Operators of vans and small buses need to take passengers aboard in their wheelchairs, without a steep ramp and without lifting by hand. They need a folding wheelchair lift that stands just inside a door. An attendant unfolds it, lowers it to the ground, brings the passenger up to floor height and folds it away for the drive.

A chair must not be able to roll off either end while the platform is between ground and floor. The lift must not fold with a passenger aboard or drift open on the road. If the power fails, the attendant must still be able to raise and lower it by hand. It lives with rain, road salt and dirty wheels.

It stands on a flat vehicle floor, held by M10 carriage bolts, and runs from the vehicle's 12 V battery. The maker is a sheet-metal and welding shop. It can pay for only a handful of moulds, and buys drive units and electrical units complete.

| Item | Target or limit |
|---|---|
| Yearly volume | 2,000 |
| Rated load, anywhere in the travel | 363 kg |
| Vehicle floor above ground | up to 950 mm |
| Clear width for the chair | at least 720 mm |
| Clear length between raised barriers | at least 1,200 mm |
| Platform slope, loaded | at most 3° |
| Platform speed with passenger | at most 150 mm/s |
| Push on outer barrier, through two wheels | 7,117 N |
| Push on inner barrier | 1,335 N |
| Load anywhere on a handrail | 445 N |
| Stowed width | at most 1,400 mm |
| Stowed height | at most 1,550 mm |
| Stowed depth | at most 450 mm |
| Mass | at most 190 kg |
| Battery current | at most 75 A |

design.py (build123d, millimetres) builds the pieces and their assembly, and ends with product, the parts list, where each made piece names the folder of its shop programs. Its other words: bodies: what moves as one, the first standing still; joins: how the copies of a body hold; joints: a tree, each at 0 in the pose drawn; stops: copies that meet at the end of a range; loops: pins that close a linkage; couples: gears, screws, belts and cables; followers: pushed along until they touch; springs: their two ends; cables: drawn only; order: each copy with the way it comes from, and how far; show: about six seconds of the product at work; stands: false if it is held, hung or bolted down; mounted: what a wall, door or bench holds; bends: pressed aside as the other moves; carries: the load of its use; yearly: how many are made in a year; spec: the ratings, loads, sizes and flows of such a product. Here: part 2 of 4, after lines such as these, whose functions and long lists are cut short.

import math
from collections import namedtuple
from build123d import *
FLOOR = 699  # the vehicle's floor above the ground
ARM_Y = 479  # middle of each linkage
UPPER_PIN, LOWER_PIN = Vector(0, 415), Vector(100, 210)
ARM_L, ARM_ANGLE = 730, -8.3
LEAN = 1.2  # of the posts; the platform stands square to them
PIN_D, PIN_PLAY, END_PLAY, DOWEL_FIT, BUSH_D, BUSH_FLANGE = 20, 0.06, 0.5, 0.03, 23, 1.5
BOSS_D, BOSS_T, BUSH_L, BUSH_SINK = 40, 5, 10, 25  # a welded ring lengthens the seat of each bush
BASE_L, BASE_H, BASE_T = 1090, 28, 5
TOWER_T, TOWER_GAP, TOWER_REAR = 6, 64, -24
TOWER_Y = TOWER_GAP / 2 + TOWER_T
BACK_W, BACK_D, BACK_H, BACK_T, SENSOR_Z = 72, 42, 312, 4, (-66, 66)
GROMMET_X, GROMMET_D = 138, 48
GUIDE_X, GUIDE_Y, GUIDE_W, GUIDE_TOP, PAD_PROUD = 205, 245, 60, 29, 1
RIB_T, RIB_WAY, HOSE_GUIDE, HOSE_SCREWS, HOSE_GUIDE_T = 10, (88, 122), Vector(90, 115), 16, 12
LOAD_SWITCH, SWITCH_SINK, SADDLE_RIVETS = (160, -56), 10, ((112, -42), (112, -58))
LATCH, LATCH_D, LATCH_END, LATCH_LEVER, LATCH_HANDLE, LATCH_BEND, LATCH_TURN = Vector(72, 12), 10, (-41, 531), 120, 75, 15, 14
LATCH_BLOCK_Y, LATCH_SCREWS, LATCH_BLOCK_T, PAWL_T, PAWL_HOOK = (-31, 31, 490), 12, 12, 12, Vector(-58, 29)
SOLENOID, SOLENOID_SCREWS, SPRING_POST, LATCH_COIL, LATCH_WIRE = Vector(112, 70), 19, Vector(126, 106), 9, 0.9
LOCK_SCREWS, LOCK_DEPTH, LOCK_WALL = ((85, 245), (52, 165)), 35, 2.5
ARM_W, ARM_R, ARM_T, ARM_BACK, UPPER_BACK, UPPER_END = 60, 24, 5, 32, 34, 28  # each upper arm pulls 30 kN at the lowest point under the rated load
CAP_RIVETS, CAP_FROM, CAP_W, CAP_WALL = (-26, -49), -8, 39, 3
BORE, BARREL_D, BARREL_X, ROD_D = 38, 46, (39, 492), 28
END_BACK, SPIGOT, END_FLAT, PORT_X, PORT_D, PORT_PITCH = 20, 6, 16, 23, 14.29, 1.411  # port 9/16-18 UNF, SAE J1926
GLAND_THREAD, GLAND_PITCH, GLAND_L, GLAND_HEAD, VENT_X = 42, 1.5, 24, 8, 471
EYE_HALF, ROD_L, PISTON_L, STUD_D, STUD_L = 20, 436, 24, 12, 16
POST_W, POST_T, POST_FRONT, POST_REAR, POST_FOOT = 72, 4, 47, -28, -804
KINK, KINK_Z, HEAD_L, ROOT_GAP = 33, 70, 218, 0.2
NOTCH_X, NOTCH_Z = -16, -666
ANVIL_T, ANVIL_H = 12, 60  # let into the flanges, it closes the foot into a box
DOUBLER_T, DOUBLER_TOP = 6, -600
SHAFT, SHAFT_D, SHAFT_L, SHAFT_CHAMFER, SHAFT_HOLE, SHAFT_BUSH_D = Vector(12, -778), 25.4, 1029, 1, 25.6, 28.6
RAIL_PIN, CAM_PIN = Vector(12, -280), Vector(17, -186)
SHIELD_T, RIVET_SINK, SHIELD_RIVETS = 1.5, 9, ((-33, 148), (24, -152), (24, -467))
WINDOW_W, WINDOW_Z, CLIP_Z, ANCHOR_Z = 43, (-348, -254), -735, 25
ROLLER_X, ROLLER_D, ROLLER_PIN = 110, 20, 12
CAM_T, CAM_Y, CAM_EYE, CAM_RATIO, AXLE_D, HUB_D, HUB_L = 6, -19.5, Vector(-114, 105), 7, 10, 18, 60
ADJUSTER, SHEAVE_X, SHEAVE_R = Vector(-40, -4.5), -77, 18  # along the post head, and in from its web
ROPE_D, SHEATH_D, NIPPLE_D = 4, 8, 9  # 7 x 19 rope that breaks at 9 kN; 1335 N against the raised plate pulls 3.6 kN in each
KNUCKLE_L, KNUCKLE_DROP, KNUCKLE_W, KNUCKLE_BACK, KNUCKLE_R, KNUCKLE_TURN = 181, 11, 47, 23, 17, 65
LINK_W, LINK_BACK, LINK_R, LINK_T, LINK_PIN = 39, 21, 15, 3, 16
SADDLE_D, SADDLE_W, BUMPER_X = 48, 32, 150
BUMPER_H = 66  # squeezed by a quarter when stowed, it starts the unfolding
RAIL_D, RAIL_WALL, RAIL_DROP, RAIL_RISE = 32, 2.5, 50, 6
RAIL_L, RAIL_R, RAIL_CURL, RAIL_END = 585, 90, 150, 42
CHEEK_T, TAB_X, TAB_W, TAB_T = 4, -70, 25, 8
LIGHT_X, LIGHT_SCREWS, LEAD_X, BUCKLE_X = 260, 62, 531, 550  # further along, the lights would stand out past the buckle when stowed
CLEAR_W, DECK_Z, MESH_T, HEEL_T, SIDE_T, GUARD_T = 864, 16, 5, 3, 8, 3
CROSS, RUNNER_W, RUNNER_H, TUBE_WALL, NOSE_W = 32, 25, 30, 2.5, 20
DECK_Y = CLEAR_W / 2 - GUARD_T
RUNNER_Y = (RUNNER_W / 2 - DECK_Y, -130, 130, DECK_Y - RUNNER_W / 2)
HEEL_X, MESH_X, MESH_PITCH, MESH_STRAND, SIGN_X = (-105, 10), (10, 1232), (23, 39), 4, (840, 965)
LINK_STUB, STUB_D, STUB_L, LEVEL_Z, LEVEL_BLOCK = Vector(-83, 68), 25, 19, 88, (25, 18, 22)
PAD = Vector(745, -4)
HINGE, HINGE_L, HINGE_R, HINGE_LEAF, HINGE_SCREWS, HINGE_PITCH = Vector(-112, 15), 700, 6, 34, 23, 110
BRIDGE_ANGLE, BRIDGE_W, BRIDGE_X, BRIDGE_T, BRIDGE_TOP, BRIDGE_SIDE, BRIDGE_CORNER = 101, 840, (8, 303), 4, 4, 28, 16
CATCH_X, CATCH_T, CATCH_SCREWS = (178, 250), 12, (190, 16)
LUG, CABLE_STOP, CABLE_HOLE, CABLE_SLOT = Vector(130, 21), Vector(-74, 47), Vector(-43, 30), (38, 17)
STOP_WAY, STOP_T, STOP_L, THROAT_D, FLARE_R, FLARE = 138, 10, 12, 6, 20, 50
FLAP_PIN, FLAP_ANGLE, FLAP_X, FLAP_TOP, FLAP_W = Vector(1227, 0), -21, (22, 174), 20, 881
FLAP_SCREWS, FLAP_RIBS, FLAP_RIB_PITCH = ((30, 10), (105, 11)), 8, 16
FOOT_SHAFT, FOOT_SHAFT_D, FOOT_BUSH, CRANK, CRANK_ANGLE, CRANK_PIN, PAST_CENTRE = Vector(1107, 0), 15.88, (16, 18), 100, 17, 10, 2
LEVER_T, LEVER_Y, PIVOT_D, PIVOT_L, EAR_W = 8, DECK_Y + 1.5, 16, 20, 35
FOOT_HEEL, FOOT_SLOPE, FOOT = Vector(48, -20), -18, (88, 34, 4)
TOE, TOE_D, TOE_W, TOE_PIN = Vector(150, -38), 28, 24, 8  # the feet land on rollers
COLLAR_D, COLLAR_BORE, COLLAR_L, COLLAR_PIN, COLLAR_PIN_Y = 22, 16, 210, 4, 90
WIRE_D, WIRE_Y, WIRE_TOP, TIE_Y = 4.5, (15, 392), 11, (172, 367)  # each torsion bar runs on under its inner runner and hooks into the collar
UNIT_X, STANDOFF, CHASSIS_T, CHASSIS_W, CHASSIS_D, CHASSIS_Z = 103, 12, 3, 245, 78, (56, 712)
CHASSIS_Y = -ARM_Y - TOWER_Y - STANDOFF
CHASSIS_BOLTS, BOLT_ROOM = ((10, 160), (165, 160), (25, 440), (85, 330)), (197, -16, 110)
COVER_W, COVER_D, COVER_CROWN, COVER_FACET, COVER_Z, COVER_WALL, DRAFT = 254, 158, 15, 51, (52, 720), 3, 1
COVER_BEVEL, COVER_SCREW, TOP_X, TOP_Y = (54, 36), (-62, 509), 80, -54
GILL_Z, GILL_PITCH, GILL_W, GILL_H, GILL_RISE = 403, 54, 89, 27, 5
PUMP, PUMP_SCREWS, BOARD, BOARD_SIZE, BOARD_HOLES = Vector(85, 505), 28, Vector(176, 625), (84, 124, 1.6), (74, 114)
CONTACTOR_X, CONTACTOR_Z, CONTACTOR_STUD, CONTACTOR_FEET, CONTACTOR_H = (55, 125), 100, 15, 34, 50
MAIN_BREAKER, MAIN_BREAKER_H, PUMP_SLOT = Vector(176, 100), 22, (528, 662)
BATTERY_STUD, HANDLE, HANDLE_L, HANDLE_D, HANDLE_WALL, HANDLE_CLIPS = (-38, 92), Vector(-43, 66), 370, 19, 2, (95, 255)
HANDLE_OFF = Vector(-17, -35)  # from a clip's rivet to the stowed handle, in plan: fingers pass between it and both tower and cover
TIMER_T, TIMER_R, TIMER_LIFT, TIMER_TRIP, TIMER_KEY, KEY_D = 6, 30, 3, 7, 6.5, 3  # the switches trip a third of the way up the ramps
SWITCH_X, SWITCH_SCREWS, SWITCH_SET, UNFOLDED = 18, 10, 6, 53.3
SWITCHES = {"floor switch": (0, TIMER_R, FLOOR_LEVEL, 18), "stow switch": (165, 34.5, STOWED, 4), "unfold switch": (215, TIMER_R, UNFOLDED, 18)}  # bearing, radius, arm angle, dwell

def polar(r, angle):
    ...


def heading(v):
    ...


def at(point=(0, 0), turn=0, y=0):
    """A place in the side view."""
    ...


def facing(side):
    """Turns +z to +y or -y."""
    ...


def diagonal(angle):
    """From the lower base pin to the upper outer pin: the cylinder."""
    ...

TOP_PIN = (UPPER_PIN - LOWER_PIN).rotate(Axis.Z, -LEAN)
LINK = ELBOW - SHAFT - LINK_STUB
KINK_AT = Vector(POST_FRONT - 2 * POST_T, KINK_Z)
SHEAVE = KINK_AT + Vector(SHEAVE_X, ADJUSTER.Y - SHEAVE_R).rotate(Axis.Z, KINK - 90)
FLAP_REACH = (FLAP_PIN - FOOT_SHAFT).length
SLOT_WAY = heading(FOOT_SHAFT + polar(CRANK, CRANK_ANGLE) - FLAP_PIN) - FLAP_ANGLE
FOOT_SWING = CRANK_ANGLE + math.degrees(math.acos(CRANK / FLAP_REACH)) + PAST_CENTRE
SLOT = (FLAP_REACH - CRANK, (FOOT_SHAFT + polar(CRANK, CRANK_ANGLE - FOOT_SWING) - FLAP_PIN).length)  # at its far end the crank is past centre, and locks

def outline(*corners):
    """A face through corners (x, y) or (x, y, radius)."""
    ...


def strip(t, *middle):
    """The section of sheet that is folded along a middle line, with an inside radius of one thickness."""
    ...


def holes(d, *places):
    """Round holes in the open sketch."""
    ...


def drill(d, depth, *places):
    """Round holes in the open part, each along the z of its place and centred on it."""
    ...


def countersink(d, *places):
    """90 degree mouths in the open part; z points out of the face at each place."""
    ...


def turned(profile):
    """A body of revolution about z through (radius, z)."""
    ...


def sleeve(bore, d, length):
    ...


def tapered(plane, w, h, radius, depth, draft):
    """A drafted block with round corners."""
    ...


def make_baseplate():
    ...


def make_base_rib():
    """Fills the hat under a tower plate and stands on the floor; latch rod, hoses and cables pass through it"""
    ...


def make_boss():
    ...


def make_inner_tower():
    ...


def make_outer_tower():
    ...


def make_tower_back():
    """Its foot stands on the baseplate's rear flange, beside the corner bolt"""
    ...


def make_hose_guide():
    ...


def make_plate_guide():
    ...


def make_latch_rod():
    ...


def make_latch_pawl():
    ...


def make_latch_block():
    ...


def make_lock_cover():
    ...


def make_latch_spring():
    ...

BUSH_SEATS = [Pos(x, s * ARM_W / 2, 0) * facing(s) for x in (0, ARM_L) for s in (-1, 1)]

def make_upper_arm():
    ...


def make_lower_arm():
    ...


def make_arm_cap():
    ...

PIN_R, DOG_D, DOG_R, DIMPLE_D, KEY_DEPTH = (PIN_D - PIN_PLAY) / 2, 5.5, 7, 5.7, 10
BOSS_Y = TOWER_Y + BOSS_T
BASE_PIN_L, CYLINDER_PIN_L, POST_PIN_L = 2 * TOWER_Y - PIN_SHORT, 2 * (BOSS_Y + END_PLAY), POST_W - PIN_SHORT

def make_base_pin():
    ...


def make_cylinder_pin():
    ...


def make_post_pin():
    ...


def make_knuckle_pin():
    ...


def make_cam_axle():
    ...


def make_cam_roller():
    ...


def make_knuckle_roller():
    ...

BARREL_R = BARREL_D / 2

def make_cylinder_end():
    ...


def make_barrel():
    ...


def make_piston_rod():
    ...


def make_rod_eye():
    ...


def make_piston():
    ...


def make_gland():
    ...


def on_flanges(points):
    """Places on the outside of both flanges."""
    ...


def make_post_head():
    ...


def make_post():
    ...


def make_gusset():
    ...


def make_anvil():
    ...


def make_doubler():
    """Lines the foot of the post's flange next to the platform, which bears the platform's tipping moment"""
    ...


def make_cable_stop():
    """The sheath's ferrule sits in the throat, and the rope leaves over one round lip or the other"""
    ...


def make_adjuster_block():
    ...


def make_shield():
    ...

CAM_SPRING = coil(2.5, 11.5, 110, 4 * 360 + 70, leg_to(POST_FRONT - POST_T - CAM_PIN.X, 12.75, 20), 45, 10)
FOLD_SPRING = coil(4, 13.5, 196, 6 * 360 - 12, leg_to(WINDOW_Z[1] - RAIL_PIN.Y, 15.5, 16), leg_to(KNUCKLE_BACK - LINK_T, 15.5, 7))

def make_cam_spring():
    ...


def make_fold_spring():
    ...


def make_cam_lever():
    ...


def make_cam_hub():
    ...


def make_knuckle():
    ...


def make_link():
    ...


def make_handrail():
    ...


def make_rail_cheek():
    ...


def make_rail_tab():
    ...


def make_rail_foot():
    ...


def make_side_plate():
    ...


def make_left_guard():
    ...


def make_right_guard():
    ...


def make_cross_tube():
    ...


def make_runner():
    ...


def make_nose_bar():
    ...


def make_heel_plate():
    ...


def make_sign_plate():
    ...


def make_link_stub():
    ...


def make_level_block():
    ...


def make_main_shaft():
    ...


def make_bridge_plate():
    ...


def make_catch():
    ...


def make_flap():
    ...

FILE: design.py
def make_flap_ear():
    near, far = (polar(r, SLOT_WAY) for r in (SLOT[0] - 0.5, SLOT[1]))
    a, b = (far + polar(EAR_W / 2, SLOT_WAY) + polar(EAR_W / 2, SLOT_WAY + s) for s in (-90, 90))
    with BuildPart() as part:
        with BuildSketch(Plane.XZ):
            add(outline((a.X, a.Y, 17), (b.X, b.Y, 17), (3, -22, 19), (36, -4, 20), (112, 2, 10), (152, 16, 1), (152, FLAP_TOP + 2, 2), (-4, FLAP_TOP + 2, 40)))
            holes(PIVOT_D + 0.1, (0, 0))
            holes(6.6, *FLAP_SCREWS)
            with Locations((near + far) / 2):
                SlotCenterToCenter((far - near).length, CRANK_PIN + 0.3, rotation=SLOT_WAY, mode=Mode.SUBTRACT)
        extrude(amount=LEVER_T / 2, both=True)
    return part.part

def make_foot_lever():
    with BuildPart() as part:
        with BuildSketch(Plane.XZ):
            toe = [(TOE.X + 10, TOE.Y + s * 9.5, 9) for s in (-1, 1)]
            add(outline((-16, -16, 15), (36, -16, 10), (46, -28, 4), (110, TOE.Y - 9.5, 20), *toe, (104, -16, 12), (104, 26), (90, 36), (52, 18, 40), (-16, 16, 15)))
            with Locations(polar(CRANK, CRANK_ANGLE)):
                Circle(10.5)
            holes(FOOT_BUSH[0], (0, 0))
            holes(CRANK_PIN, polar(CRANK, CRANK_ANGLE))
            holes(8, (26, 3), (50, 1))
            holes(6, TOE)  # M6
        extrude(amount=LEVER_T / 2, both=True)
    return part.part


def make_foot():
    with BuildPart() as part:
        with BuildSketch():
            add(outline((0, -FOOT[1] / 2), (FOOT[0], -FOOT[1] / 2, 4), (FOOT[0], FOOT[1] / 2, 4), (0, FOOT[1] / 2)))
        extrude(amount=FOOT[2] / 2, both=True)
    return part.part


def make_foot_roller():
    return sleeve(TOE_PIN + 0.2, TOE_D, TOE_W)


HALF_SHAFT = (2, LEVER_Y + LEVER_T + 4)  # the lever is welded on its outer face


def make_half_shaft():
    with BuildPart() as part:
        with BuildSketch(Plane.XZ.offset(-HALF_SHAFT[0])):
            Circle(FOOT_SHAFT_D / 2)
        extrude(amount=HALF_SHAFT[0] - HALF_SHAFT[1])
        drill(COLLAR_PIN, 20, (0, COLLAR_PIN_Y, 0))
        drill(WIRE_D + 0.2, 20, (0, WIRE_Y[0], 0))
    return part.part


def make_collar():
    with BuildPart() as part:
        with BuildSketch(Plane.XZ):
            Circle(COLLAR_D / 2)
            holes(COLLAR_BORE, (0, 0))
        extrude(amount=COLLAR_L / 2, both=True)
        drill(COLLAR_PIN, 30, (0, -COLLAR_PIN_Y, 0), (0, COLLAR_PIN_Y, 0))
        drill(WIRE_D + 1, 30, (0, -WIRE_Y[0], 0), (0, WIRE_Y[0], 0))
    return part.part


WIRE_LEG, WIRE_BEND, WIRE_LEAN = 122, 12, FOOT_SWING / 2  # the bars swing evenly to either side of plumb, clear of the inner runners
WIRE_Z, WIRE_KNEE = -COLLAR_D / 2 - WIRE_BEND, polar(20, -WIRE_LEAN - 7)
WIRE_REST = Vector(FLAP_REACH + NOSE_W / 2, DECK_Z - RUNNER_H - WIRE_D / 2).rotate(Axis.Z, -WIRE_LEAN) - Vector(0, WIRE_Z)
WIRE_END = WIRE_KNEE + (WIRE_REST - WIRE_KNEE).normalized() * WIRE_LEG  # long enough to stay under the nose bar when the flap is up


def make_torsion_bar(side):
    """One leg stands in the half shaft; the other, set upward at its knee, presses under the nose bar and so twists the bar."""
    near, far = (side * y for y in WIRE_Y)
    with BuildPart() as part:
        with BuildLine():
            FilletPolyline((0, near, WIRE_TOP), (0, near, WIRE_Z), (0, far, WIRE_Z), (WIRE_KNEE.X, far, WIRE_Z + WIRE_KNEE.Y), (WIRE_END.X, far, WIRE_Z + WIRE_END.Y), radius=WIRE_BEND)
        with BuildSketch(Plane((0, near, WIRE_TOP))):
            Circle(WIRE_D / 2)
        sweep()
    return part.part


def make_left_torsion_bar():
    return make_torsion_bar(-1)


def make_right_torsion_bar():
    return make_torsion_bar(1)


# Power unit; y = 0 is the back of the chassis

BOARD_POSTS = [BOARD + Vector(i * BOARD_HOLES[0] / 2, j * BOARD_HOLES[1] / 2) for i in (-1, 1) for j in (-1, 1)]
SWITCH_AT = [at(LOWER_PIN + polar(radius + SWITCH_X, bearing), bearing) for bearing, radius, *_ in SWITCHES.values()]
SWITCH_POSTS = [p * Pos(3, 0, s * SWITCH_SCREWS) for p in SWITCH_AT for s in (-1, 1)]
CONTACTOR_POSTS = [(x, CONTACTOR_Z + s * CONTACTOR_FEET) for x in CONTACTOR_X for s in (-1, 1)]
PUMP_POSTS = [PUMP + Vector(s * PUMP_SCREWS, 0) for s in (-1, 1)]
BREAKER_POSTS = [MAIN_BREAKER + Vector(0, s * CONTACTOR_FEET) for s in (-1, 1)]
CLIP_POSTS = [HANDLE + Vector(0, z) for z in HANDLE_CLIPS]
BREAKER_AT = [(UNIT_X + s * 18, -30) for s in (-1, 1)]


def make_chassis():
    (low, high), t, half = CHASSIS_Z, CHASSIS_T, (CHASSIS_W - CHASSIS_T) / 2
    with BuildPart() as part:
        with BuildSketch(Plane((UNIT_X, 0, low))):
            add(strip(t, (-half, -CHASSIS_D), (-half, -t / 2), (half, -t / 2), (half, -CHASSIS_D)))
        extrude(amount=high - low - 8)
        with BuildSketch(Plane.YZ.offset(UNIT_X)):
            add(strip(t, (-t / 2, high - 20), (-t / 2, high - t / 2), (-92, high - t / 2)))
        extrude(amount=half - 6, both=True)
        with BuildSketch(Plane.XZ):
            for d, places in ((6.6, CHASSIS_BOLTS), (9, PUMP_POSTS), (36, [LOWER_PIN, (70, 400), (150, 300)]), (4.2, BOARD_POSTS), (6.4, CONTACTOR_POSTS + BREAKER_POSTS)):
                with Locations(*places):
                    Circle(d / 2)
        extrude(amount=t, mode=Mode.SUBTRACT)
        with BuildSketch(*[p * facing(-1) for p in SWITCH_POSTS]):  # each switch is set along its slots
            SlotCenterToCenter(SWITCH_SET, 3.4, rotation=90)
        extrude(amount=t, mode=Mode.SUBTRACT)
        with Locations(BOLT_ROOM):  # a floor bolt drops in at this corner
            Box(CHASSIS_W, CHASSIS_D, high, align=(Align.MIN, Align.MIN, Align.MAX), mode=Mode.SUBTRACT)
        with BuildSketch(Plane.YZ.offset(UNIT_X - half)):  # room for the hand pump's handle
            add(outline((-54, PUMP_SLOT[0], 6), (-54, PUMP_SLOT[1], 6), (-90, PUMP_SLOT[1]), (-90, PUMP_SLOT[0])))
        extrude(amount=t, both=True, mode=Mode.SUBTRACT)
        drill(6.4, 2 * CHASSIS_W, Pos(UNIT_X, *COVER_SCREW) * Rot(0, 90, 0))
        drill(16.5, 2 * CHASSIS_W, Pos(UNIT_X, *BATTERY_STUD) * Rot(0, 90, 0), Pos(UNIT_X, BATTERY_STUD[0], BATTERY_STUD[1] + 36) * Rot(0, 90, 0))
        drill(16.5, 10, (UNIT_X - TOP_X, TOP_Y, high), (UNIT_X + TOP_X, TOP_Y, high))
        drill(10.5, 10, *[(*p, high) for p in BREAKER_AT])
    return part.part


def cover_block(inset):
    """The cover's plain shape, about the middle of its open back; inset moves every wall inward."""
    slope, half, (low, high) = math.tan(math.radians(DRAFT)), COVER_W / 2, COVER_Z
    corner, bevel, far = COVER_D - COVER_CROWN, COVER_D - COVER_BEVEL[0], COVER_D + COVER_BEVEL[0]
    with BuildPart() as part:
        with BuildSketch():
            right = [(half + 10 * slope, 10), (half - corner * slope, -corner, 10), (COVER_FACET, -COVER_D)]
            add(outline(*right, *[(-x, *rest) for x, *rest in right[::-1]]))
            if inset:
                offset(amount=-inset, kind=Kind.INTERSECTION)
        extrude(amount=high + 10)
        with BuildSketch(Plane.YZ):
            add(outline((10, 0), (10, high + 10 * slope), (-bevel, high - bevel * slope, 10), (-far, high - 2 * COVER_BEVEL[1]), (-far, 0)))
            if inset:
                offset(amount=-inset, kind=Kind.INTERSECTION)
        extrude(amount=COVER_W, both=True, mode=Mode.INTERSECT)
    return part.part


def cover_body(inset):
    """The cover's outside, or the room in it, with the raised gills."""
    root, height = COVER_D - 25, 3 * GILL_PITCH + GILL_H
    with BuildPart() as gills:
        for s in (-1, 1):
            add(tapered(Plane((s * 11, -root, GILL_Z), (1, 0, 0), (0, -1, 0)), 19 - 2 * inset, height - 2 * inset, 3.9 - inset / 2, 32, 3))
            for k in range(4):
                place = Plane((s * (GILL_W + 10) / 2, -root, GILL_Z + (k - 1.5) * GILL_PITCH), (1, 0, 0), (0, -1, 0))
                add(tapered(place, GILL_W - 10 - 2 * inset, GILL_H - 2 * inset, 3.9 - inset / 2, 32, 3))
        add(cover_block(inset - GILL_RISE), mode=Mode.INTERSECT)
    with BuildPart() as part:
        add(cover_block(inset))
        add(gills.part)
        split(bisect_by=Plane.XZ, keep=Keep.TOP)
        split(bisect_by=Plane((0, 0, COVER_Z[0] - 4), z_dir=Vector(0, 0, 1).rotate(Axis.X, -3)), keep=Keep.TOP)
    return part.part


def cover_windows():
    """The openings in the cover's top, for beacon, breakers and socket."""
    below = COVER_Z[1] - 10
    with BuildPart() as part:
        with BuildSketch(Plane.XY.offset(below)):
            with Locations((-TOP_X, TOP_Y), (TOP_X, TOP_Y)):
                RectangleRounded(70, 70, 16)
            with Locations((0, BREAKER_AT[0][1])):
                RectangleRounded(66, 24, 10)
        with BuildSketch(Plane.XY.offset(COVER_Z[1] - 2)):  # a shallow seat for the label
            with Locations((0, -68)):
                RectangleRounded(76, 40, 3)
        extrude(amount=60, taper=-DRAFT)
    return part.part


def cover_notch():
    """Where the battery cable comes in, and where hand pump and release valve are reached."""
    low, high = PUMP_SLOT
    with BuildPart() as part:
        with BuildSketch(Plane.YZ.offset(COVER_W / 2 - 10)):
            add(outline((5, 40), (5, 150), (-55, 146, 8), (-70, 120, 10), (-75, 40)))
        with BuildSketch(Plane.YZ.offset(-COVER_W / 2 - 10)):
            add(outline((5, low - 8), (5, high + 8), (-92, high, 10), (-92, low, 10)))
        extrude(amount=20)
    return part.part


def make_pump_cover():
    with BuildPart() as part:
        add(cover_body(0))
        add(cover_body(COVER_WALL), mode=Mode.SUBTRACT)
        add(cover_windows(), mode=Mode.SUBTRACT)
        add(cover_notch(), mode=Mode.SUBTRACT)
        drill(5.5, 2 * COVER_W, Pos(0, *COVER_SCREW) * Rot(0, 90, 0))
    return part.part


def make_timer_cam():
    with BuildPart() as part:
        with BuildSketch(Plane.XZ):
            Circle(TIMER_R)
            for bearing, radius, angle, dwell in SWITCHES.values():  # one lobe for each switch; the lower lobes pass under the stow switch
                lead, top = bearing - heading(diagonal(angle)) - TIMER_TRIP, radius + TIMER_LIFT
                with BuildLine():
                    CenterArc((0, 0), top, lead, -dwell)
                    Polyline(polar(top, lead), polar(radius - 1, lead + 16), (0, 0), polar(radius - 1, lead - dwell - 8), polar(top, lead - dwell))
                make_face()
            holes(6.4, (0, 0))
            holes(KEY_D, (TIMER_KEY, 0))
        extrude(amount=TIMER_T)
    return part.part


def make_cam_spacer():
    with BuildPart() as part:
        add(sleeve(6.4, 32, STANDOFF))
        drill(KEY_D, 2 * STANDOFF, (TIMER_KEY, 0, 0))
    return part.part


def make_switch_plate():
    with BuildPart() as part:
        with BuildSketch(Plane.XZ):
            RectangleRounded(12, 2 * SWITCH_SCREWS + 12, 3)
            holes(3, (0, -SWITCH_SCREWS), (0, SWITCH_SCREWS))  # M3
        extrude(amount=2, both=True)
    return part.part


def make_busbar():
    span = CONTACTOR_X[1] - CONTACTOR_X[0] - 2 * CONTACTOR_STUD
    with BuildPart() as part:
        with BuildSketch(Plane.XZ):
            RectangleRounded(span + 22, 22, 4)
            holes(8.5, (-span / 2, 0), (span / 2, 0))
        extrude(amount=2)
    return part.part


def make_board():
    with BuildPart() as part:
        with BuildSketch():
            Rectangle(*BOARD_SIZE[:2])
            holes(3.2, *[p - BOARD for p in BOARD_POSTS])
        extrude(amount=BOARD_SIZE[2])
    return part.part


def make_pump_handle():
    return sleeve(HANDLE_D - 2 * HANDLE_WALL, HANDLE_D, HANDLE_L)


# Bought parts, drawn simply

BUTTON = {3: (5.7, 1.65, 2), 4: (7.6, 2.2, 2.5), 5: (9.5, 2.75, 3), 6: (10.5, 3.3, 4), 8: (14, 4.4, 5)}  # ISO 7380: head, height, key


def keyed(profile, key, top, depth):
    with BuildPart() as part:
        add(turned(profile))
        with BuildSketch(Plane.XY.offset(top)):
            RegularPolygon(key / 2, 6, major_radius=False)
        extrude(amount=-depth, mode=Mode.SUBTRACT)
    return part.part


def screw(d, length):
    head, high, key = BUTTON[d]
    return keyed([(0, -length), (d / 2, -length), (d / 2, 0), (head / 2, 0), (head / 2, high * 0.55, high * 0.4), (head * 0.24, high), (0, high)], key, high, high / 2)

def set_screw(d, length):
    return keyed([(0, -length), (d / 2 - 0.6, -length), (d / 2, 0.6 - length), (d / 2, 0), (0, 0)], d / 2, 0, d / 2)


def shoulder_screw(d, length, thread, thread_l, head, high):
    return keyed([(0, -length - thread_l), (thread / 2, -length - thread_l), (thread / 2, -length), (d / 2, -length), (d / 2, 0), (head / 2, 0), (head / 2, high, 1), (0, high)], d / 2, high, high / 2)


def nut(d, flats, high):
    with BuildPart() as part:
        with BuildSketch():
            RegularPolygon(flats / 2, 6, major_radius=False)
            holes(d, (0, 0))
        extrude(amount=high)
    return part.part


def rivet(grip):
    return turned([(0, 3), (2.5, 2.3), (4.35, 0), (2.5, 0), (2.5, -grip), (4.35, -grip), (2.5, -grip - 2.3), (0, -grip - 3)])

def flush_rivet(grip):
    return turned([(0, 0), (RIVET_SINK / 2, 0), (2.5, 2.5 - RIVET_SINK / 2), (2.5, -grip), (4, -grip), (4, -grip - 1), (2.4, -grip - 2), (2.4, -grip - 4), (0, -grip - 4)])


def dowel(d, length):
    return turned([(0, 0), (d * 0.4, 0), (d / 2, d / 10), (d / 2, length - d / 10), (d * 0.4, length), (0, length)])


def e_clip(groove, d, t):
    with BuildPart() as part:
        with BuildSketch():
            Circle(d / 2)
            holes(groove, (0, 0))
            add(outline((0, -0.4 * groove), (d, -0.55 * groove), (d, 0.55 * groove), (0, 0.4 * groove)), mode=Mode.SUBTRACT)
        extrude(amount=t)
    return part.part


def flanged_bush(bore, d, length, flange, t):
    return turned([(bore / 2, -length), (d / 2, -length), (d / 2, 0), (flange / 2, 0), (flange / 2, t), (bore / 2, t)])


def make_mesh():
    length, width = MESH_X[1] - MESH_X[0], 2 * DECK_Y - 2
    cell, field = Face.make_rect(*[p - MESH_STRAND for p in MESH_PITCH]), Face.make_rect(length - 12, width - 12)
    spots = [Rot(0, 0, -45) * p for p in GridLocations(*MESH_PITCH, 67, 41)]
    cells = [(p * cell & field).faces()[0] for p in spots if abs(p.position.X) < length / 2 - 4 and abs(p.position.Y) < width / 2 - 4]
    return Solid.extrude(Face.make_rect(length, width).cut(*cells).face(), (0, 0, MESH_T))


def make_hinge_leaf(fixed):
    """Half a piano hinge along y; the fixed half carries the pin."""
    knuckle = HINGE_L / 14
    with BuildPart() as part:
        with Locations((HINGE_LEAF / 2 + 4, 0, HINGE_R - 1)):
            Box(HINGE_LEAF - 8, HINGE_L, 2)
        with Locations(*[(0, (k + 0.5) * knuckle - HINGE_L / 2, 0) for k in range(0, 14, 2)]):
            Cylinder(HINGE_R, knuckle - 1, rotation=(90, 0, 0))
            with Locations((5, 0, HINGE_R - 1)):
                Box(10, knuckle - 1, 2)
        if fixed:
            Cylinder(3, HINGE_L, rotation=(90, 0, 0))
            drill(6.6, 20, *[(HINGE_SCREWS, k * HINGE_PITCH, 0) for k in range(-3, 4)])
        else:
            drill(6.2, HINGE_L, facing(1))
    return part.part


def unit(*boxes, bores=()):
    """A bought unit from boxes (x0, x1, y0, y1, z0, z1) and other solids, less bores (d, depth, place)."""
    with BuildPart() as part:
        for b in boxes:
            add(Pos(*b[::2]) * Solid.make_box(b[1] - b[0], b[3] - b[2], b[5] - b[4]) if isinstance(b, tuple) else b)
        for bore in bores:
            drill(*bore)
    return part.part


def post_of(d, length):
    return Solid.make_cylinder(d / 2, length)


def make_load_switch():
    """Its tongue is dimpled for a flush rivet, as the bridge plate's tip slides over it."""
    with BuildPart() as part:
        with BuildSketch(Plane.XZ):
            pad = GUIDE_TOP + PAD_PROUD
            add(outline((150, BASE_H), (180, BASE_H), (187.4, 9), (195, 9), (187, pad, 8), (170, pad), (167, GUIDE_TOP), (153, GUIDE_TOP)))
        extrude(amount=25, both=True)
        with Locations((LOAD_SWITCH[0], 0, BASE_H)):
            Cone(3, SWITCH_SINK / 2, SWITCH_SINK / 2 - 3, align=(Align.CENTER, Align.CENTER, Align.MAX))
        drill(5.2, 20, (LOAD_SWITCH[0], 0, BASE_H))
        countersink(RIVET_SINK, (LOAD_SWITCH[0], 0, GUIDE_TOP))
    return part.part


def make_handle_clip():
    with BuildPart() as part:
        with BuildSketch():
            add(outline((7.5, 0), (-13, 0), (-13, HANDLE_OFF.Y), (-6, HANDLE_OFF.Y), (-6, -2.5), (7.5, -2.5)))
            add(outline((-7.5, -1.5), (-11.5, -1.5), (-11.5, HANDLE_OFF.Y), (-7.5, HANDLE_OFF.Y)), mode=Mode.SUBTRACT)  # the stem is hollow
            with Locations(HANDLE_OFF):
                Circle(HANDLE_D / 2 + 1.5)
                Rectangle(HANDLE_D, HANDLE_D - 2, align=(Align.MAX, Align.CENTER), mode=Mode.SUBTRACT)
            holes(HANDLE_D, HANDLE_OFF)
        extrude(amount=8, both=True)
        drill(5.2, 10, facing(1))
    return part.part


def make_sheath_grommet():
    """Lines the slot in a side plate, with a lip on each face."""
    wall, lip = 2, 1.5
    with BuildPart() as part:
        with BuildSketch(Plane.XZ):
            SlotOverall(*CABLE_SLOT)
        extrude(amount=SIDE_T / 2, both=True)
        with BuildSketch(Plane.XZ.offset(SIDE_T / 2), Plane.XZ.offset(-SIDE_T / 2 - lip)):
            SlotOverall(*[size + 2 * wall for size in CABLE_SLOT])
        extrude(amount=lip)
        with BuildSketch(Plane.XZ):
            SlotOverall(*[size - 2 * wall for size in CABLE_SLOT])
        extrude(amount=SIDE_T, both=True, mode=Mode.SUBTRACT)
    return part.part


def make_bar_tie():
    slope = math.degrees(math.asin((FOOT_SHAFT_D - WIRE_D) / 2 / WIRE_Z))
    with BuildPart() as part:
        with BuildSketch(Plane.XZ):
            for grow, mode in ((0.5, Mode.ADD), (0, Mode.SUBTRACT)):
                with BuildLine():
                    top = CenterArc((0, 0), FOOT_SHAFT_D / 2 + grow, slope, 180 - 2 * slope)
                    bottom = CenterArc((0, WIRE_Z), WIRE_D / 2 + grow, 180 - slope, 180 + 2 * slope)
                    Line(top @ 1, bottom @ 0)
                    Line(bottom @ 1, top @ 0)
                make_face(mode=mode)
        extrude(amount=4, both=True)
    return part.part


def make_sheave():
    near, far = (s * (POST_W / 2 - POST_T - 0.5) - CAM_Y for s in (-1, 1))
    rim, root = SHEAVE_R + ROPE_D / 2, SHEAVE_R - ROPE_D / 2
    return turned([(AXLE_D / 2, near), (8, near), (8, -5), (rim, -5), (rim, -3.5), (root, -1.5), (root, 1.5), (rim, 3.5), (rim, 5), (8, 5), (8, far), (AXLE_D / 2, far)])


def make_light():
    under = -RAIL_D / 2
    ribs = [(x - 2, x + 2, -21, -18, -56, -10) for x in range(-85, 86, 34)]
    return unit((-87, 87, -18, 14, -42, -10), (-87, 87, -18, -10, -56, -42), *ribs,
                bores=[(RAIL_D, 200, Rot(0, 90, 0)), (4.5, 60, (-LIGHT_SCREWS, 0, under), (LIGHT_SCREWS, 0, under))])


def make_buckle():
    with BuildPart() as part:
        with BuildSketch(Plane.XZ):
            add(outline((-22, -18, 10), (46, -28, 5), (46, 28, 5), (-22, 18, 10)))
        extrude(amount=24)
        with BuildSketch(Plane.XZ.offset(24)):
            with Locations((24, 0)):
                RectangleRounded(22, 28, 3)
        extrude(amount=2)
        drill(8.5, 20, facing(1))
        drill(17, 32, Pos(0, -24, 0) * facing(1))
    return part.part


def make_belt():
    with BuildPart() as part:
        with BuildSketch(Plane.XZ.offset(-8)):
            add(outline((10, 17), (103, 17), (127, -23), (-46, -166, 40), (-123, -183), (-138, -150), (-78, -133, 20), (66, -17), (10, -17)))
            holes(7, (41, -65), (9, -91))
        extrude(amount=3)
        with BuildSketch(Plane.XZ.offset(-8)):
            RectangleRounded(48, 36, 6)
            add(outline((-116, -192, 3), (-136, -140, 3), (-156, -146, 3), (-136, -198, 3)))  # slider
            add(outline((-148, -152), (-204, -148, 4), (-200, -172, 4), (-138, -188)))  # tongue
            holes(8.5, (0, 0))
            holes(10, (-186, -161))
        extrude(amount=8)
    return part.part


def make_power_pack():
    with BuildPart() as tank:
        with BuildSketch(Plane((0, -61, -205))):
            RectangleRounded(150, 110, 20)
        extrude(amount=170)
    return unit((-45, 45, -100, 0, -35, 35), tank.part, Pos(0, -56, 35) * post_of(80, 125), Pos(0, -56, 160) * post_of(8, 12),
                *[Pos(45, y, 10) * Rot(0, 90, 0) * post_of(36, 45) for y in (-24, -64)], Pos(0, -100, 0) * facing(-1) * post_of(25, 40), Pos(27, -100, -18) * facing(-1) * post_of(30, 40),  # lowering and unfolding valves, pressure switch, raising valve
                Pos(-45, -20, 0) * Rot(0, -90, 0) * post_of(8, 14),  # earth stud
                Pos(-58, -70, -35) * post_of(30, 130), *[Pos(-50, -70, z) * Rot(0, -90, 0) * post_of(d, 45) for d, z in ((14.5, 100), (20, 40))],  # hand pump, its lever, release valve
                bores=[(8, 36, *[Pos(s * PUMP_SCREWS, 0, 0) * facing(1) for s in (-1, 1)])])


def panel_unit(thread, body, top, high):
    """A unit that stands on a panel, with a threaded stem for its nut."""
    return turned([(0, -14), (thread / 2, -14), (thread / 2, 0), (body / 2, 0), (body / 2, 8), (top / 2 + 1, 8), (top / 2, high, 3), (0, high)])


SIDES = (-1, 1)
TURN_TO_X = Rot(0, 90, 0)
base = Pos(0, 0, FLOOR)
tower = [base * Pos(0, s * ARM_Y, 0) for s in SIDES]
upper = [t * at(UPPER_PIN, ARM_ANGLE) for t in tower]
lower = [t * at(LOWER_PIN + polar(ARM_L, ARM_ANGLE), ARM_ANGLE + 180) for t in tower]
barrel = [t * at(LOWER_PIN, heading(diagonal(ARM_ANGLE))) * TURN_TO_X for t in tower]
ram = [b * Pos(0, 0, diagonal(ARM_ANGLE).length) for b in barrel]
post = [t * at(LOWER_PIN + polar(ARM_L, ARM_ANGLE), LEAN) for t in tower]
knuckle = [p * at(RAIL_PIN, KNUCKLE_DROP) for p in post]
link = [p * at(SHAFT + LINK_STUB, heading(LINK)) for p in post]
bracket = [k * at(turn=RAIL_RISE) for k in knuckle]
rail = [b * Pos(0, 0, -RAIL_DROP) for b in bracket]
deck = post[0] * at(SHAFT, y=ARM_Y)
bridge = deck * at(HINGE, BRIDGE_ANGLE) * Rot(180, 0, 0)
flap, feet, latch = deck * at(FLAP_PIN, FLAP_ANGLE), deck * at(FOOT_SHAFT), base * at(LATCH)
bars = feet * at(turn=WIRE_LEAN)
chassis = base * Pos(0, CHASSIS_Y, 0)
panel = chassis * Pos(0, -CHASSIS_T, 0)
lock = tower[1] * Pos(0, TOWER_Y, 0)
backs = [t * at((TOWER_REAR, BASE_H + BACK_H / 2), 90) for t in tower]
switches = [panel * Pos(0, -5, 0) * p for p in SWITCH_AT]
toes = [feet * at(TOE, y=s * LEVER_Y) * facing(-s) for s in SIDES]
stops = [deck * at(CABLE_STOP, STOP_WAY, s * (CLEAR_W - STOP_T) / 2) for s in SIDES]
cover_screws = [chassis * Pos(UNIT_X + s * (COVER_W / 2 - 1), *COVER_SCREW) * Rot(0, 90 * s, 0) for s in SIDES]
base_pins = [place for t, s in zip(tower, SIDES) for place in (t * at(UPPER_PIN, y=-s * TOWER_Y) * facing(-s), t * at(LOWER_PIN, heading(diagonal(ARM_ANGLE)), BOSS_Y) * facing(1))]
post_pins = [p * at(point, y=POST_W / 2) * facing(1) for p in post for point in (TOP_PIN, (0, 0), RAIL_PIN)]
pin_ends = [p * Pos(0, 0, -length) * Rot(180, 0, 0) for p, length in zip(base_pins + post_pins, [2 * TOWER_Y, CYLINDER_PIN_L] * 2 + [POST_W] * 6)]
timer = pin_ends.pop(1)
adjusters = [p * at(KINK_AT, KINK - 90) * at(ADJUSTER, y=CAM_Y) for p in post]
cam_springs = [p * at(CAM_PIN, y=CAM_Y + CAM_T / 2 + 3 + CAM_SPRING.height) * facing(-1) for p in post]
fold_springs = [p * at(RAIL_PIN, y=FOLD_SPRING.height / 2) * facing(-1) for p in post]

if __name__ == "__main__":
    arm_bush, tower_bush = flanged_bush(PIN_D, BUSH_D, BUSH_L, 30, BUSH_FLANGE), sleeve(PIN_D, BUSH_D, BUSH_L)
    short_rivet, long_rivet, m6_nut, m8_nut, m16_nut = rivet(BACK_T + 2.5), rivet(8), nut(6, 10, 5.2), nut(8, 13, 6.8), nut(16, 24, 8)
    lock_nut = m8_nut + turned([(4, 6.8), (6.1, 6.8), (5.2, 9.2), (4, 9.2)])
    clinch_nut = turned([(2.5, -0.9), (3.2, -0.9), (3.2, 0), (4.35, 0), (4.35, 2), (2.5, 2)])
    assembly = Compound(children=[
        base * make_baseplate(),  # Baseplate-1
        *[t * Pos(0, s * (TOWER_Y - TOWER_T / 2), 0) * make_base_rib() for t in tower for s in SIDES],  # Base rib
        *[t * Pos(0, -s * (TOWER_Y - TOWER_T / 2), 0) * make_inner_tower() for t, s in zip(tower, SIDES)],  # Inner tower plate
        *[t * Pos(0, s * (TOWER_Y - TOWER_T / 2), 0) * make_outer_tower() for t, s in zip(tower, SIDES)],  # Outer tower plate
        *[b * make_tower_back() for b in backs],  # Tower back
        *[t * at(LOWER_PIN, y=s * TOWER_Y) * facing(s) * make_boss() for t in tower for s in SIDES],  # Boss
        *[t * at(LOWER_PIN, y=s * TOWER_GAP / 2) * facing(s) * tower_bush for t in tower for s in SIDES],  # Tower bush
        *[b * Pos(x, 0, BACK_D - BACK_T) * unit((-18, 18, -13, 13, -30, 0), bores=[(4, 24, (0, 0, 0))]) for b in backs for x in SENSOR_Z],  # Beam sensor
        *[b * Pos(x, 0, BACK_D) * screw(4, 12) for b in backs for x in SENSOR_Z],  # Sensor screw
        *[t * Pos(GROMMET_X, 0, BASE_H) * turned([(19, 2), (19, -BASE_T - 3), (27, -BASE_T - 3), (27, -BASE_T), (24, -BASE_T), (24, 0), (26, 0), (25, 2)]) for t in tower],  # Grommet
        *[base * Pos(0, s * GUIDE_Y, 0) * make_plate_guide() for s in SIDES],  # Plate guide
        *[base * Pos(GUIDE_X, s * GUIDE_Y, BASE_T + 3) * screw(5, 8) for s in SIDES],  # Guide screw, thread lock
        *[t * at(HOSE_GUIDE, y=s * (TOWER_GAP - HOSE_GUIDE_T) / 2) * make_hose_guide() for t, s in zip(tower, SIDES)],  # Hose guide
        *[t * at(HOSE_GUIDE + Vector(x, 0), y=s * (TOWER_GAP / 2 - HOSE_GUIDE_T)) * facing(-s) * screw(4, 16) for t, s in zip(tower, SIDES) for x in (-HOSE_SCREWS, HOSE_SCREWS)],  # Hose screw, thread lock
        base * Pos(0, LOAD_SWITCH[1], 0) * make_load_switch(),  # Load switch-1
        base * Pos(*SADDLE_RIVETS[0], BASE_H - BASE_T) * unit((-8, 28, -24, 8, -3, 0), (25, 28, -24, 8, -18, -3), bores=[(5.2, 10, (0, 0), (0, -16))]),  # Hose clip-1
        base * Pos(*LOAD_SWITCH, GUIDE_TOP) * flush_rivet(GUIDE_TOP - BASE_H + BASE_T),  # Switch rivet-1
        *[base * Pos(*p, BASE_H) * long_rivet for p in SADDLE_RIVETS],  # Rivet
        *[latch * Pos(0, y, 0) * make_latch_block() for y in LATCH_BLOCK_Y],  # Latch block
        *[base * Pos(LATCH.X + s * LATCH_SCREWS, y, BASE_H) * screw(5, 20) for y in LATCH_BLOCK_Y for s in SIDES],  # Latch screw
        latch * make_latch_rod(),  # Latch rod-1
        latch * make_latch_pawl(),  # Latch pawl-1
        *[latch * Pos(0, s * (PAWL_T / 2 + 0.5), 0) * facing(s) * sleeve(10.5, 16, 18) for s in SIDES],  # Latch spacer
        latch * Pos(0, 0, -10) * sleeve(1.8, 3, 20),  # Pawl pin-1
        lock * at(SOLENOID) * unit((-22, 22, 0, 28, -13, 13), (-8, 8, 0, 2, -25, 25), (10, 22, 4, 24, -21, -13), bores=[(10, 50, Pos(0, 14, 0) * TURN_TO_X), (4.5, 6, *[Pos(0, 0, s * SOLENOID_SCREWS) * facing(1) for s in SIDES])]),  # Solenoid-1
        lock * at((LATCH.X + LATCH_D / 2, SOLENOID.Y), y=14) * TURN_TO_X * turned([(0, 0), (4.9, 0, 4), (4.9, 54), (0, 54)]),  # Solenoid plunger-1
        *[lock * at(SOLENOID + Vector(0, s * SOLENOID_SCREWS), y=2) * facing(1) * screw(4, 8) for s in SIDES],  # Lock screw
        lock * at(SPRING_POST, y=20) * facing(1) * screw(4, 25),  # Spring screw, thread lock-1
        lock * at(SPRING_POST) * facing(1) * sleeve(4.3, 8, 20),  # Spring post-1
        lock * at((LATCH.X + LATCH_D / 2 + 0.2, SPRING_POST.Y), y=14) * TURN_TO_X * make_latch_spring(),  # Latch spring-1
        lock * make_lock_cover(),  # Lock cover-1
        *[lock * at(p, y=LOCK_WALL) * facing(1) * screw(4, 8) for p in LOCK_SCREWS],  # Lock screw

        *[u * make_upper_arm() for u in upper],  # Upper arm
        *[u * Pos(ARM_L, 0, 0) * make_arm_cap() for u in upper],  # Arm cap
        *[u * Pos(ARM_L + x, 0, UPPER_BACK) * long_rivet for u in upper for x in CAP_RIVETS],  # Rivet
        *[u * make_lower_arm() for u in lower],  # Lower arm
        *[u * seat * Pos(0, 0, -ARM_T - BOSS_T) * make_boss() for u in upper + lower for seat in BUSH_SEATS],  # Boss
        *[u * seat * arm_bush for u in upper + lower for seat in BUSH_SEATS],  # Arm bush
        *[u * Pos(ROLLER_X, ARM_T + 0.5 - ARM_W / 2, 0) * facing(1) * make_cam_roller() for u in lower],  # Cam roller
        *[u * Pos(ROLLER_X, -ARM_W / 2, 0) * facing(1) * dowel(ROLLER_PIN, ARM_W) for u in lower],  # Roller pin
        *[p * make_base_pin() for p in base_pins[::2]],  # Base pin
        *[p * make_cylinder_pin() for p in base_pins[1::2]],  # Cylinder pin
        *[p * make_post_pin() for p in post_pins],  # Post pin
        *[p * sleeve(6.4, 32, 2) for p in pin_ends],  # Pin washer
        *[p * Pos(0, 0, 2) * screw(6, 12) for p in pin_ends],  # Pin screw, thread lock

        *[b * make_cylinder_end() for b in barrel],  # Cylinder end
        *[b * Pos(0, 0, BARREL_X[0]) * make_barrel() for b in barrel],  # Barrel

        *[b * Pos(0, 0, BARREL_X[1]) * make_gland() for b in barrel],  # Gland
        *[b * Pos(0, 0, BARREL_X[1] + 3.35) * Torus(15.25, 1.25) for b in barrel],  # Rod seal
        *[b * Pos(-DOG_R - 12, 0, 0) * Rot(0, -90, 0) * keyed([(0, -12), (DOG_D / 2, -12), (DOG_D / 2, -8), (4, -8), (4, 0), (0, 0)], 4, 0, 4) for b in barrel],  # Dog screw, thread lock

        *[b * Pos(-END_FLAT, 0, PORT_X) * Rot(0, -90, 0) * unit(Pos(0, 0, -10) * post_of(PORT_D, 10), nut(5, 17, 10), (-7, 7, -7, 7, 10, 30), Pos(-7, 0, 23) * Rot(0, -90, 0) * post_of(11, 18), bores=[(5, 48, (0, 0, 1)), (5, 26, Pos(-13, 0, 23) * TURN_TO_X)]) for b in barrel],  # Elbow
        *[b * Pos(-BARREL_R, 0, VENT_X) * Rot(0, -90, 0) * unit(Pos(0, 0, -3) * post_of(5, 3), (-4, 4, -4, 4, 0, 7), bores=[(2, 20, (0, 0, 0))]) for b in barrel],  # Breather
        *[r * make_rod_eye() for r in ram],  # Rod eye
        *[r * Pos(0, -15, 0) * facing(1) * sleeve(PIN_D, BUSH_D, 30) for r in ram],  # Eye bush
        *[r * Pos(0, 0, -EYE_HALF - ROD_L) * make_piston_rod() for r in ram],  # Piston rod
        *[r * Pos(0, 0, -EYE_HALF - ROD_L - PISTON_L) * make_piston() for r in ram],  # Piston
        *[r * Pos(0, 0, 8 - EYE_HALF - ROD_L - PISTON_L) * Torus(17.5, 1.5) for r in ram],  # Piston seal

        *[p * make_post() for p in post],  # Post
        *[p * make_post_head() for p in post],  # Post head
        *[p * Pos(0, s * (POST_W - POST_T) / 2, 0) * make_gusset() for p in post for s in SIDES],  # Gusset
        *[p * at((NOTCH_X + ANVIL_T / 2, NOTCH_Z - ANVIL_H / 2)) * make_anvil() for p in post],  # Anvil
        *[p * Pos(0, -s * (POST_W / 2 - POST_T - DOUBLER_T / 2), 0) * make_doubler() for p, s in zip(post, SIDES)],  # Doubler
        *[a * make_adjuster_block() for a in adjusters],  # Adjuster block
        *[a * TURN_TO_X * unit(Pos(0, 0, -8) * post_of(8, 26), Pos(0, 0, 5) * nut(8, 13, 4), Pos(0, 0, 18) * nut(7.5, 12, 10), bores=[(4.5, 60, (0, 0, 0))]) for a in adjusters],  # Cable adjuster
        *[p * Pos(0, s * (POST_W / 2 - POST_T - SHIELD_T / 2), 0) * make_shield() for p in post for s in SIDES],  # Pinch shield
        *[p * r * flush_rivet(POST_T + SHIELD_T) for p in post for r in on_flanges(SHIELD_RIVETS)],  # Shield rivet
        *[p * at((POST_FRONT, ANCHOR_Z)) * TURN_TO_X * turned([(0, -7), (3.8, -7), (4.75, -POST_T), (4.25, -POST_T), (4.25, 0), (12, 0), (12, 2), (0, 2)]) for p in post],  # Post plug
        *[p * at(SHEAVE, y=CAM_Y) * facing(1) * make_sheave() for p in post],  # Sheave
        *[p * at((POST_FRONT - POST_T, CLIP_Z)) * unit((-2, 0, -21, 8, -7, 34), (-13, -2, -21, -9, 20, 34), bores=[(6.6, 10, TURN_TO_X), (SHEATH_D, 20, (-7, -15, 27))]) for p in post],  # Cable clip
        *[p * at((POST_FRONT, CLIP_Z)) * TURN_TO_X * screw(6, 16) for p in post],  # Clip screw, thread lock
        *[p * at((POST_FRONT - POST_T - 2, CLIP_Z)) * Rot(0, -90, 0) * m6_nut for p in post],  # Nut
        *[p * Pos(0, CAM_Y, 0) * make_cam_lever() for p in post],  # Cam lever
        *[p * at(CAM_PIN, y=-HUB_L / 2) * facing(1) * make_cam_hub() for p in post],  # Cam hub
        *[p * make_cam_spring() for p in cam_springs],  # Cam spring
        *[p * at(point) * facing(1) * make_cam_axle() for p in post for point in (CAM_PIN, SHEAVE)],  # Cam axle
        *[p * at(point, y=s * 36.42) * facing(s) * e_clip(8, 16, 1) for p in post for point in (CAM_PIN, SHEAVE) for s in SIDES],  # Axle clip

        *[k * make_knuckle() for k in knuckle],  # Knuckle
        *[k * Pos(0, s * (KNUCKLE_W / 2 + 0.2), 0) * facing(s) * sleeve(PIN_D + 0.3, 30, 8) for k in knuckle for s in SIDES],  # Knuckle spacer
        *[k * Pos(-KNUCKLE_L, -SADDLE_W / 2, 0) * facing(1) * make_knuckle_roller() for k in knuckle],  # Knuckle roller
        *[k * Pos(-KNUCKLE_L, KNUCKLE_W / 2, 0) * facing(1) * make_knuckle_pin() for k in knuckle],  # Knuckle pin
        *[k * Pos(-KNUCKLE_L, KNUCKLE_W / 2 - 47.62, 0) * facing(-1) * e_clip(12, 23, 1.3) for k in knuckle],  # Knuckle clip
        *[k * Pos(TAB_X, 0, KNUCKLE_BACK) * screw(6, 12) for k in knuckle],  # Rail screw, thread lock
        *[p * make_fold_spring() for p in fold_springs],  # Fold spring
        *[k * make_link() for k in link],  # Link
        *[k * Pos(BUMPER_X, 0, LINK_BACK - LINK_T) * unit((-28, 28, -14, 14, -BUMPER_H, 0), bores=[(6, 24, (0, 0, 0))]) for k in link],  # Stow bumper
        *[k * Pos(BUMPER_X, 0, LINK_BACK) * screw(6, 12) for k in link],  # Bumper screw, thread lock
        *[r * make_handrail() for r in rail],  # Handrail
        *[b * Pos(0, s * (RAIL_D + CHEEK_T) / 2, 0) * make_rail_cheek() for b in bracket for s in SIDES],  # Rail cheek
        *[k * Pos(TAB_X, 0, KNUCKLE_BACK - LINK_T - TAB_T / 2) * make_rail_tab() for k in knuckle],  # Rail tab
        *[r * Pos(42, 0, -RAIL_D / 2) * make_rail_foot() for r in rail],  # Rail foot
        *[r * at(Vector(RAIL_L, RAIL_R) + polar(RAIL_R, RAIL_CURL - 90) + polar(RAIL_END, RAIL_CURL), RAIL_CURL) * TURN_TO_X * turned([(0, 0), (15.6, 0), (15.6, -20), (18, -20), (18, 3, 3), (0, 3)]) for r in rail],  # Rail cap
        *[r * Pos(LIGHT_X, 0, 0) * Rot(0, 0, turn) * make_light() for r, turn in zip(rail, (0, 180))],  # Platform light
        *[r * Pos(LIGHT_X + s * LIGHT_SCREWS, 0, -42) * Rot(180, 0, 0) * screw(4, 35) for r in rail for s in SIDES],  # Light screw, thread lock
        *[r * Pos(LIGHT_X + s * LIGHT_SCREWS, 0, 0.3 - RAIL_D / 2) * sleeve(4, 6, 8) for r in rail for s in SIDES],  # Rivet nut
        *[r * TURN_TO_X * sleeve(17, RAIL_D - 2 * RAIL_WALL + 0.6, 12) for r in rail],  # Rail bush
        rail[0] * Pos(BUCKLE_X, -RAIL_D / 2, 0) * make_buckle(),  # Buckle-1
        rail[1] * Pos(BUCKLE_X, RAIL_D / 2, 0) * make_belt(),  # Belt-1
        *[r * Pos(BUCKLE_X, s * (RAIL_D / 2 + 8), 0) * facing(s) * screw(8, 50) for r, s in zip(rail, SIDES)],  # Belt screw
        *[r * Pos(BUCKLE_X, -s * RAIL_D / 2, 0) * facing(-s) * lock_nut for r, s in zip(rail, SIDES)],  # Belt nut
        *[r * Pos(LEAD_X, 0, -RAIL_D / 2) * turned([(2.5, 4), (2.5, -1.5), (5.5, -1.5), (5.5, 0), (4, 0), (4, 3), (5, 3), (5, 4)]) for r in rail],  # Rail grommet

        deck * facing(1) * make_main_shaft(),  # Main shaft-1
        *[deck * Pos(0, s * (ARM_Y - POST_W / 2 + POST_T + DOUBLER_T), 0) * facing(s) * unit(sleeve(SHAFT_D, 40, 16), bores=[(8, 20, Pos(-20, 0, 8) * TURN_TO_X)]) for s in SIDES],  # Shaft collar
        *[deck * Pos(-SHAFT_D / 2 - 10, s * (ARM_Y - POST_W / 2 + POST_T + DOUBLER_T + 8), 0) * Rot(0, -90, 0) * set_screw(8, 10) for s in SIDES],  # Set screw, thread lock
        *[deck * Pos(0, s * (CLEAR_W + SIDE_T) / 2, 0) * make_side_plate() for s in SIDES],  # Side plate
        *[deck * Pos(0, s * (CLEAR_W / 2 + SIDE_T), 0) * facing(s) * flanged_bush(SHAFT_D + 0.1, SHAFT_BUSH_D, 7.1, 36, 2.4) for s in SIDES],  # Shaft bush
        deck * make_left_guard(),  # Left guard-1
        deck * make_right_guard(),  # Right guard-1
        deck * Pos(0, -CLEAR_W / 2, 0) * Rot(0, 0, 90) * make_cross_tube(),  # Cross tube-1
        *[deck * Pos(0, y, 0) * make_runner() for y in RUNNER_Y],  # Runner
        deck * at(FLAP_PIN) * make_nose_bar(),  # Nose bar-1
        deck * make_heel_plate(),  # Heel plate-1
        deck * Pos(sum(SIGN_X) / 2, 0, DECK_Z - GUARD_T / 2) * make_sign_plate(),  # Sign plate-1
        deck * Pos(sum(MESH_X) / 2, 0, DECK_Z) * make_mesh(),  # Mesh-1
        *[deck * at(LINK_STUB, y=s * (CLEAR_W / 2 + SIDE_T)) * facing(s) * make_link_stub() for s in SIDES],  # Link stub
        *[deck * at(LINK_STUB, y=s * (CLEAR_W / 2 + SIDE_T + STUB_L + 40)) * facing(s) * shoulder_screw(LINK_PIN, 40, 12, 18, 24, 6) for s in SIDES],  # Link screw, thread lock
        *[deck * at((NOTCH_X - SHAFT.X - 18, LEVEL_Z), y=s * (CLEAR_W / 2 + SIDE_T + LEVEL_BLOCK[1] / 2)) * make_level_block() for s in SIDES],  # Levelling block
        *[deck * at((NOTCH_X - SHAFT.X - 35, LEVEL_Z), y=s * (CLEAR_W / 2 + SIDE_T + LEVEL_BLOCK[1] / 2)) * Rot(0, -90, 0) * set_screw(12, 35) for s in SIDES],  # Levelling screw, thread lock
        *[p * make_cable_stop() for p in stops],  # Cable stop
        *[deck * at(CABLE_HOLE, y=s * (CLEAR_W + SIDE_T) / 2) * make_sheath_grommet() for s in SIDES],  # Sheath grommet
        *[deck * at(PAD, y=s * CLEAR_W / 2) * facing(-s) * turned([(0, 0), (9.5, 0), (8, -9), (0, -9)]) for s in SIDES],  # Side pad

        deck * at(HINGE) * make_hinge_leaf(True),  # Fixed leaf-1
        bridge * make_hinge_leaf(False),  # Moving leaf-1
        *[deck * at(HINGE) * Pos(HINGE_SCREWS, k * HINGE_PITCH, HINGE_R) * screw(6, 12) for k in range(-3, 4)],  # Hinge screw, thread lock
        *[deck * Pos(HINGE.X + HINGE_SCREWS, k * HINGE_PITCH, DECK_Z) * Rot(180, 0, 30) * m6_nut for k in range(-3, 4)],  # Nut
        bridge * make_bridge_plate(),  # Bridge plate-1
        bridge * Pos(0, 0, BRIDGE_TOP - BRIDGE_T) * make_catch(),  # Catch-1
        *[bridge * Pos(CATCH_SCREWS[0], s * CATCH_SCREWS[1], BRIDGE_TOP) * screw(6, 16) for s in SIDES],  # Catch screw, thread lock
        *[bridge * at(LUG, y=-s * BRIDGE_W / 2) * facing(-s) * sleeve(8.2, 16, 5) for s in SIDES],  # Cable eye
        *[bridge * at(LUG, y=-s * (BRIDGE_W / 2 + 5)) * facing(-s) * screw(8, 20) for s in SIDES],  # Eye screw
        *[bridge * at(LUG, y=-s * (BRIDGE_W / 2 - BRIDGE_T)) * facing(s) * lock_nut for s in SIDES],  # Eye nut

        flap * make_flap(),  # Flap-1
        *[flap * Pos(0, s * (FLAP_W + LEVER_T) / 2, 0) * make_flap_ear() for s in SIDES],  # Flap ear
        *[flap * at(p, y=s * (FLAP_W / 2 + LEVER_T)) * facing(s) * screw(6, 20) for s in SIDES for p in FLAP_SCREWS],  # Ear screw, thread lock
        *[deck * at(FLAP_PIN, y=s * (DECK_Y + PIVOT_L)) * facing(s) * shoulder_screw(PIVOT_D, PIVOT_L, 12, 18, 24, 6) for s in SIDES],  # Flap pivot, thread lock
        *[deck * at(FOOT_SHAFT, y=s * DECK_Y) * facing(s) * flanged_bush(*FOOT_BUSH, RUNNER_W, 24, 1) for s in SIDES],  # Foot bush
        *[feet * Pos(0, s * (LEVER_Y + LEVER_T / 2), 0) * make_foot_lever() for s in SIDES],  # Foot lever
        *[feet * at(FOOT_HEEL, FOOT_SLOPE, s * (LEVER_Y - FOOT[1] / 2)) * make_foot() for s in SIDES],  # Foot
        *[p * Pos(0, 0, 0.5) * make_foot_roller() for p in toes],  # Foot roller
        *[p * Pos(0, 0, TOE_W + 1) * shoulder_screw(TOE_PIN, TOE_W + 1, 6, 11, 13, 5.5) for p in toes],  # Roller screw, thread lock
        *[bars * Rot(0, 0, 90 - 90 * s) * make_half_shaft() for s in SIDES],  # Half shaft
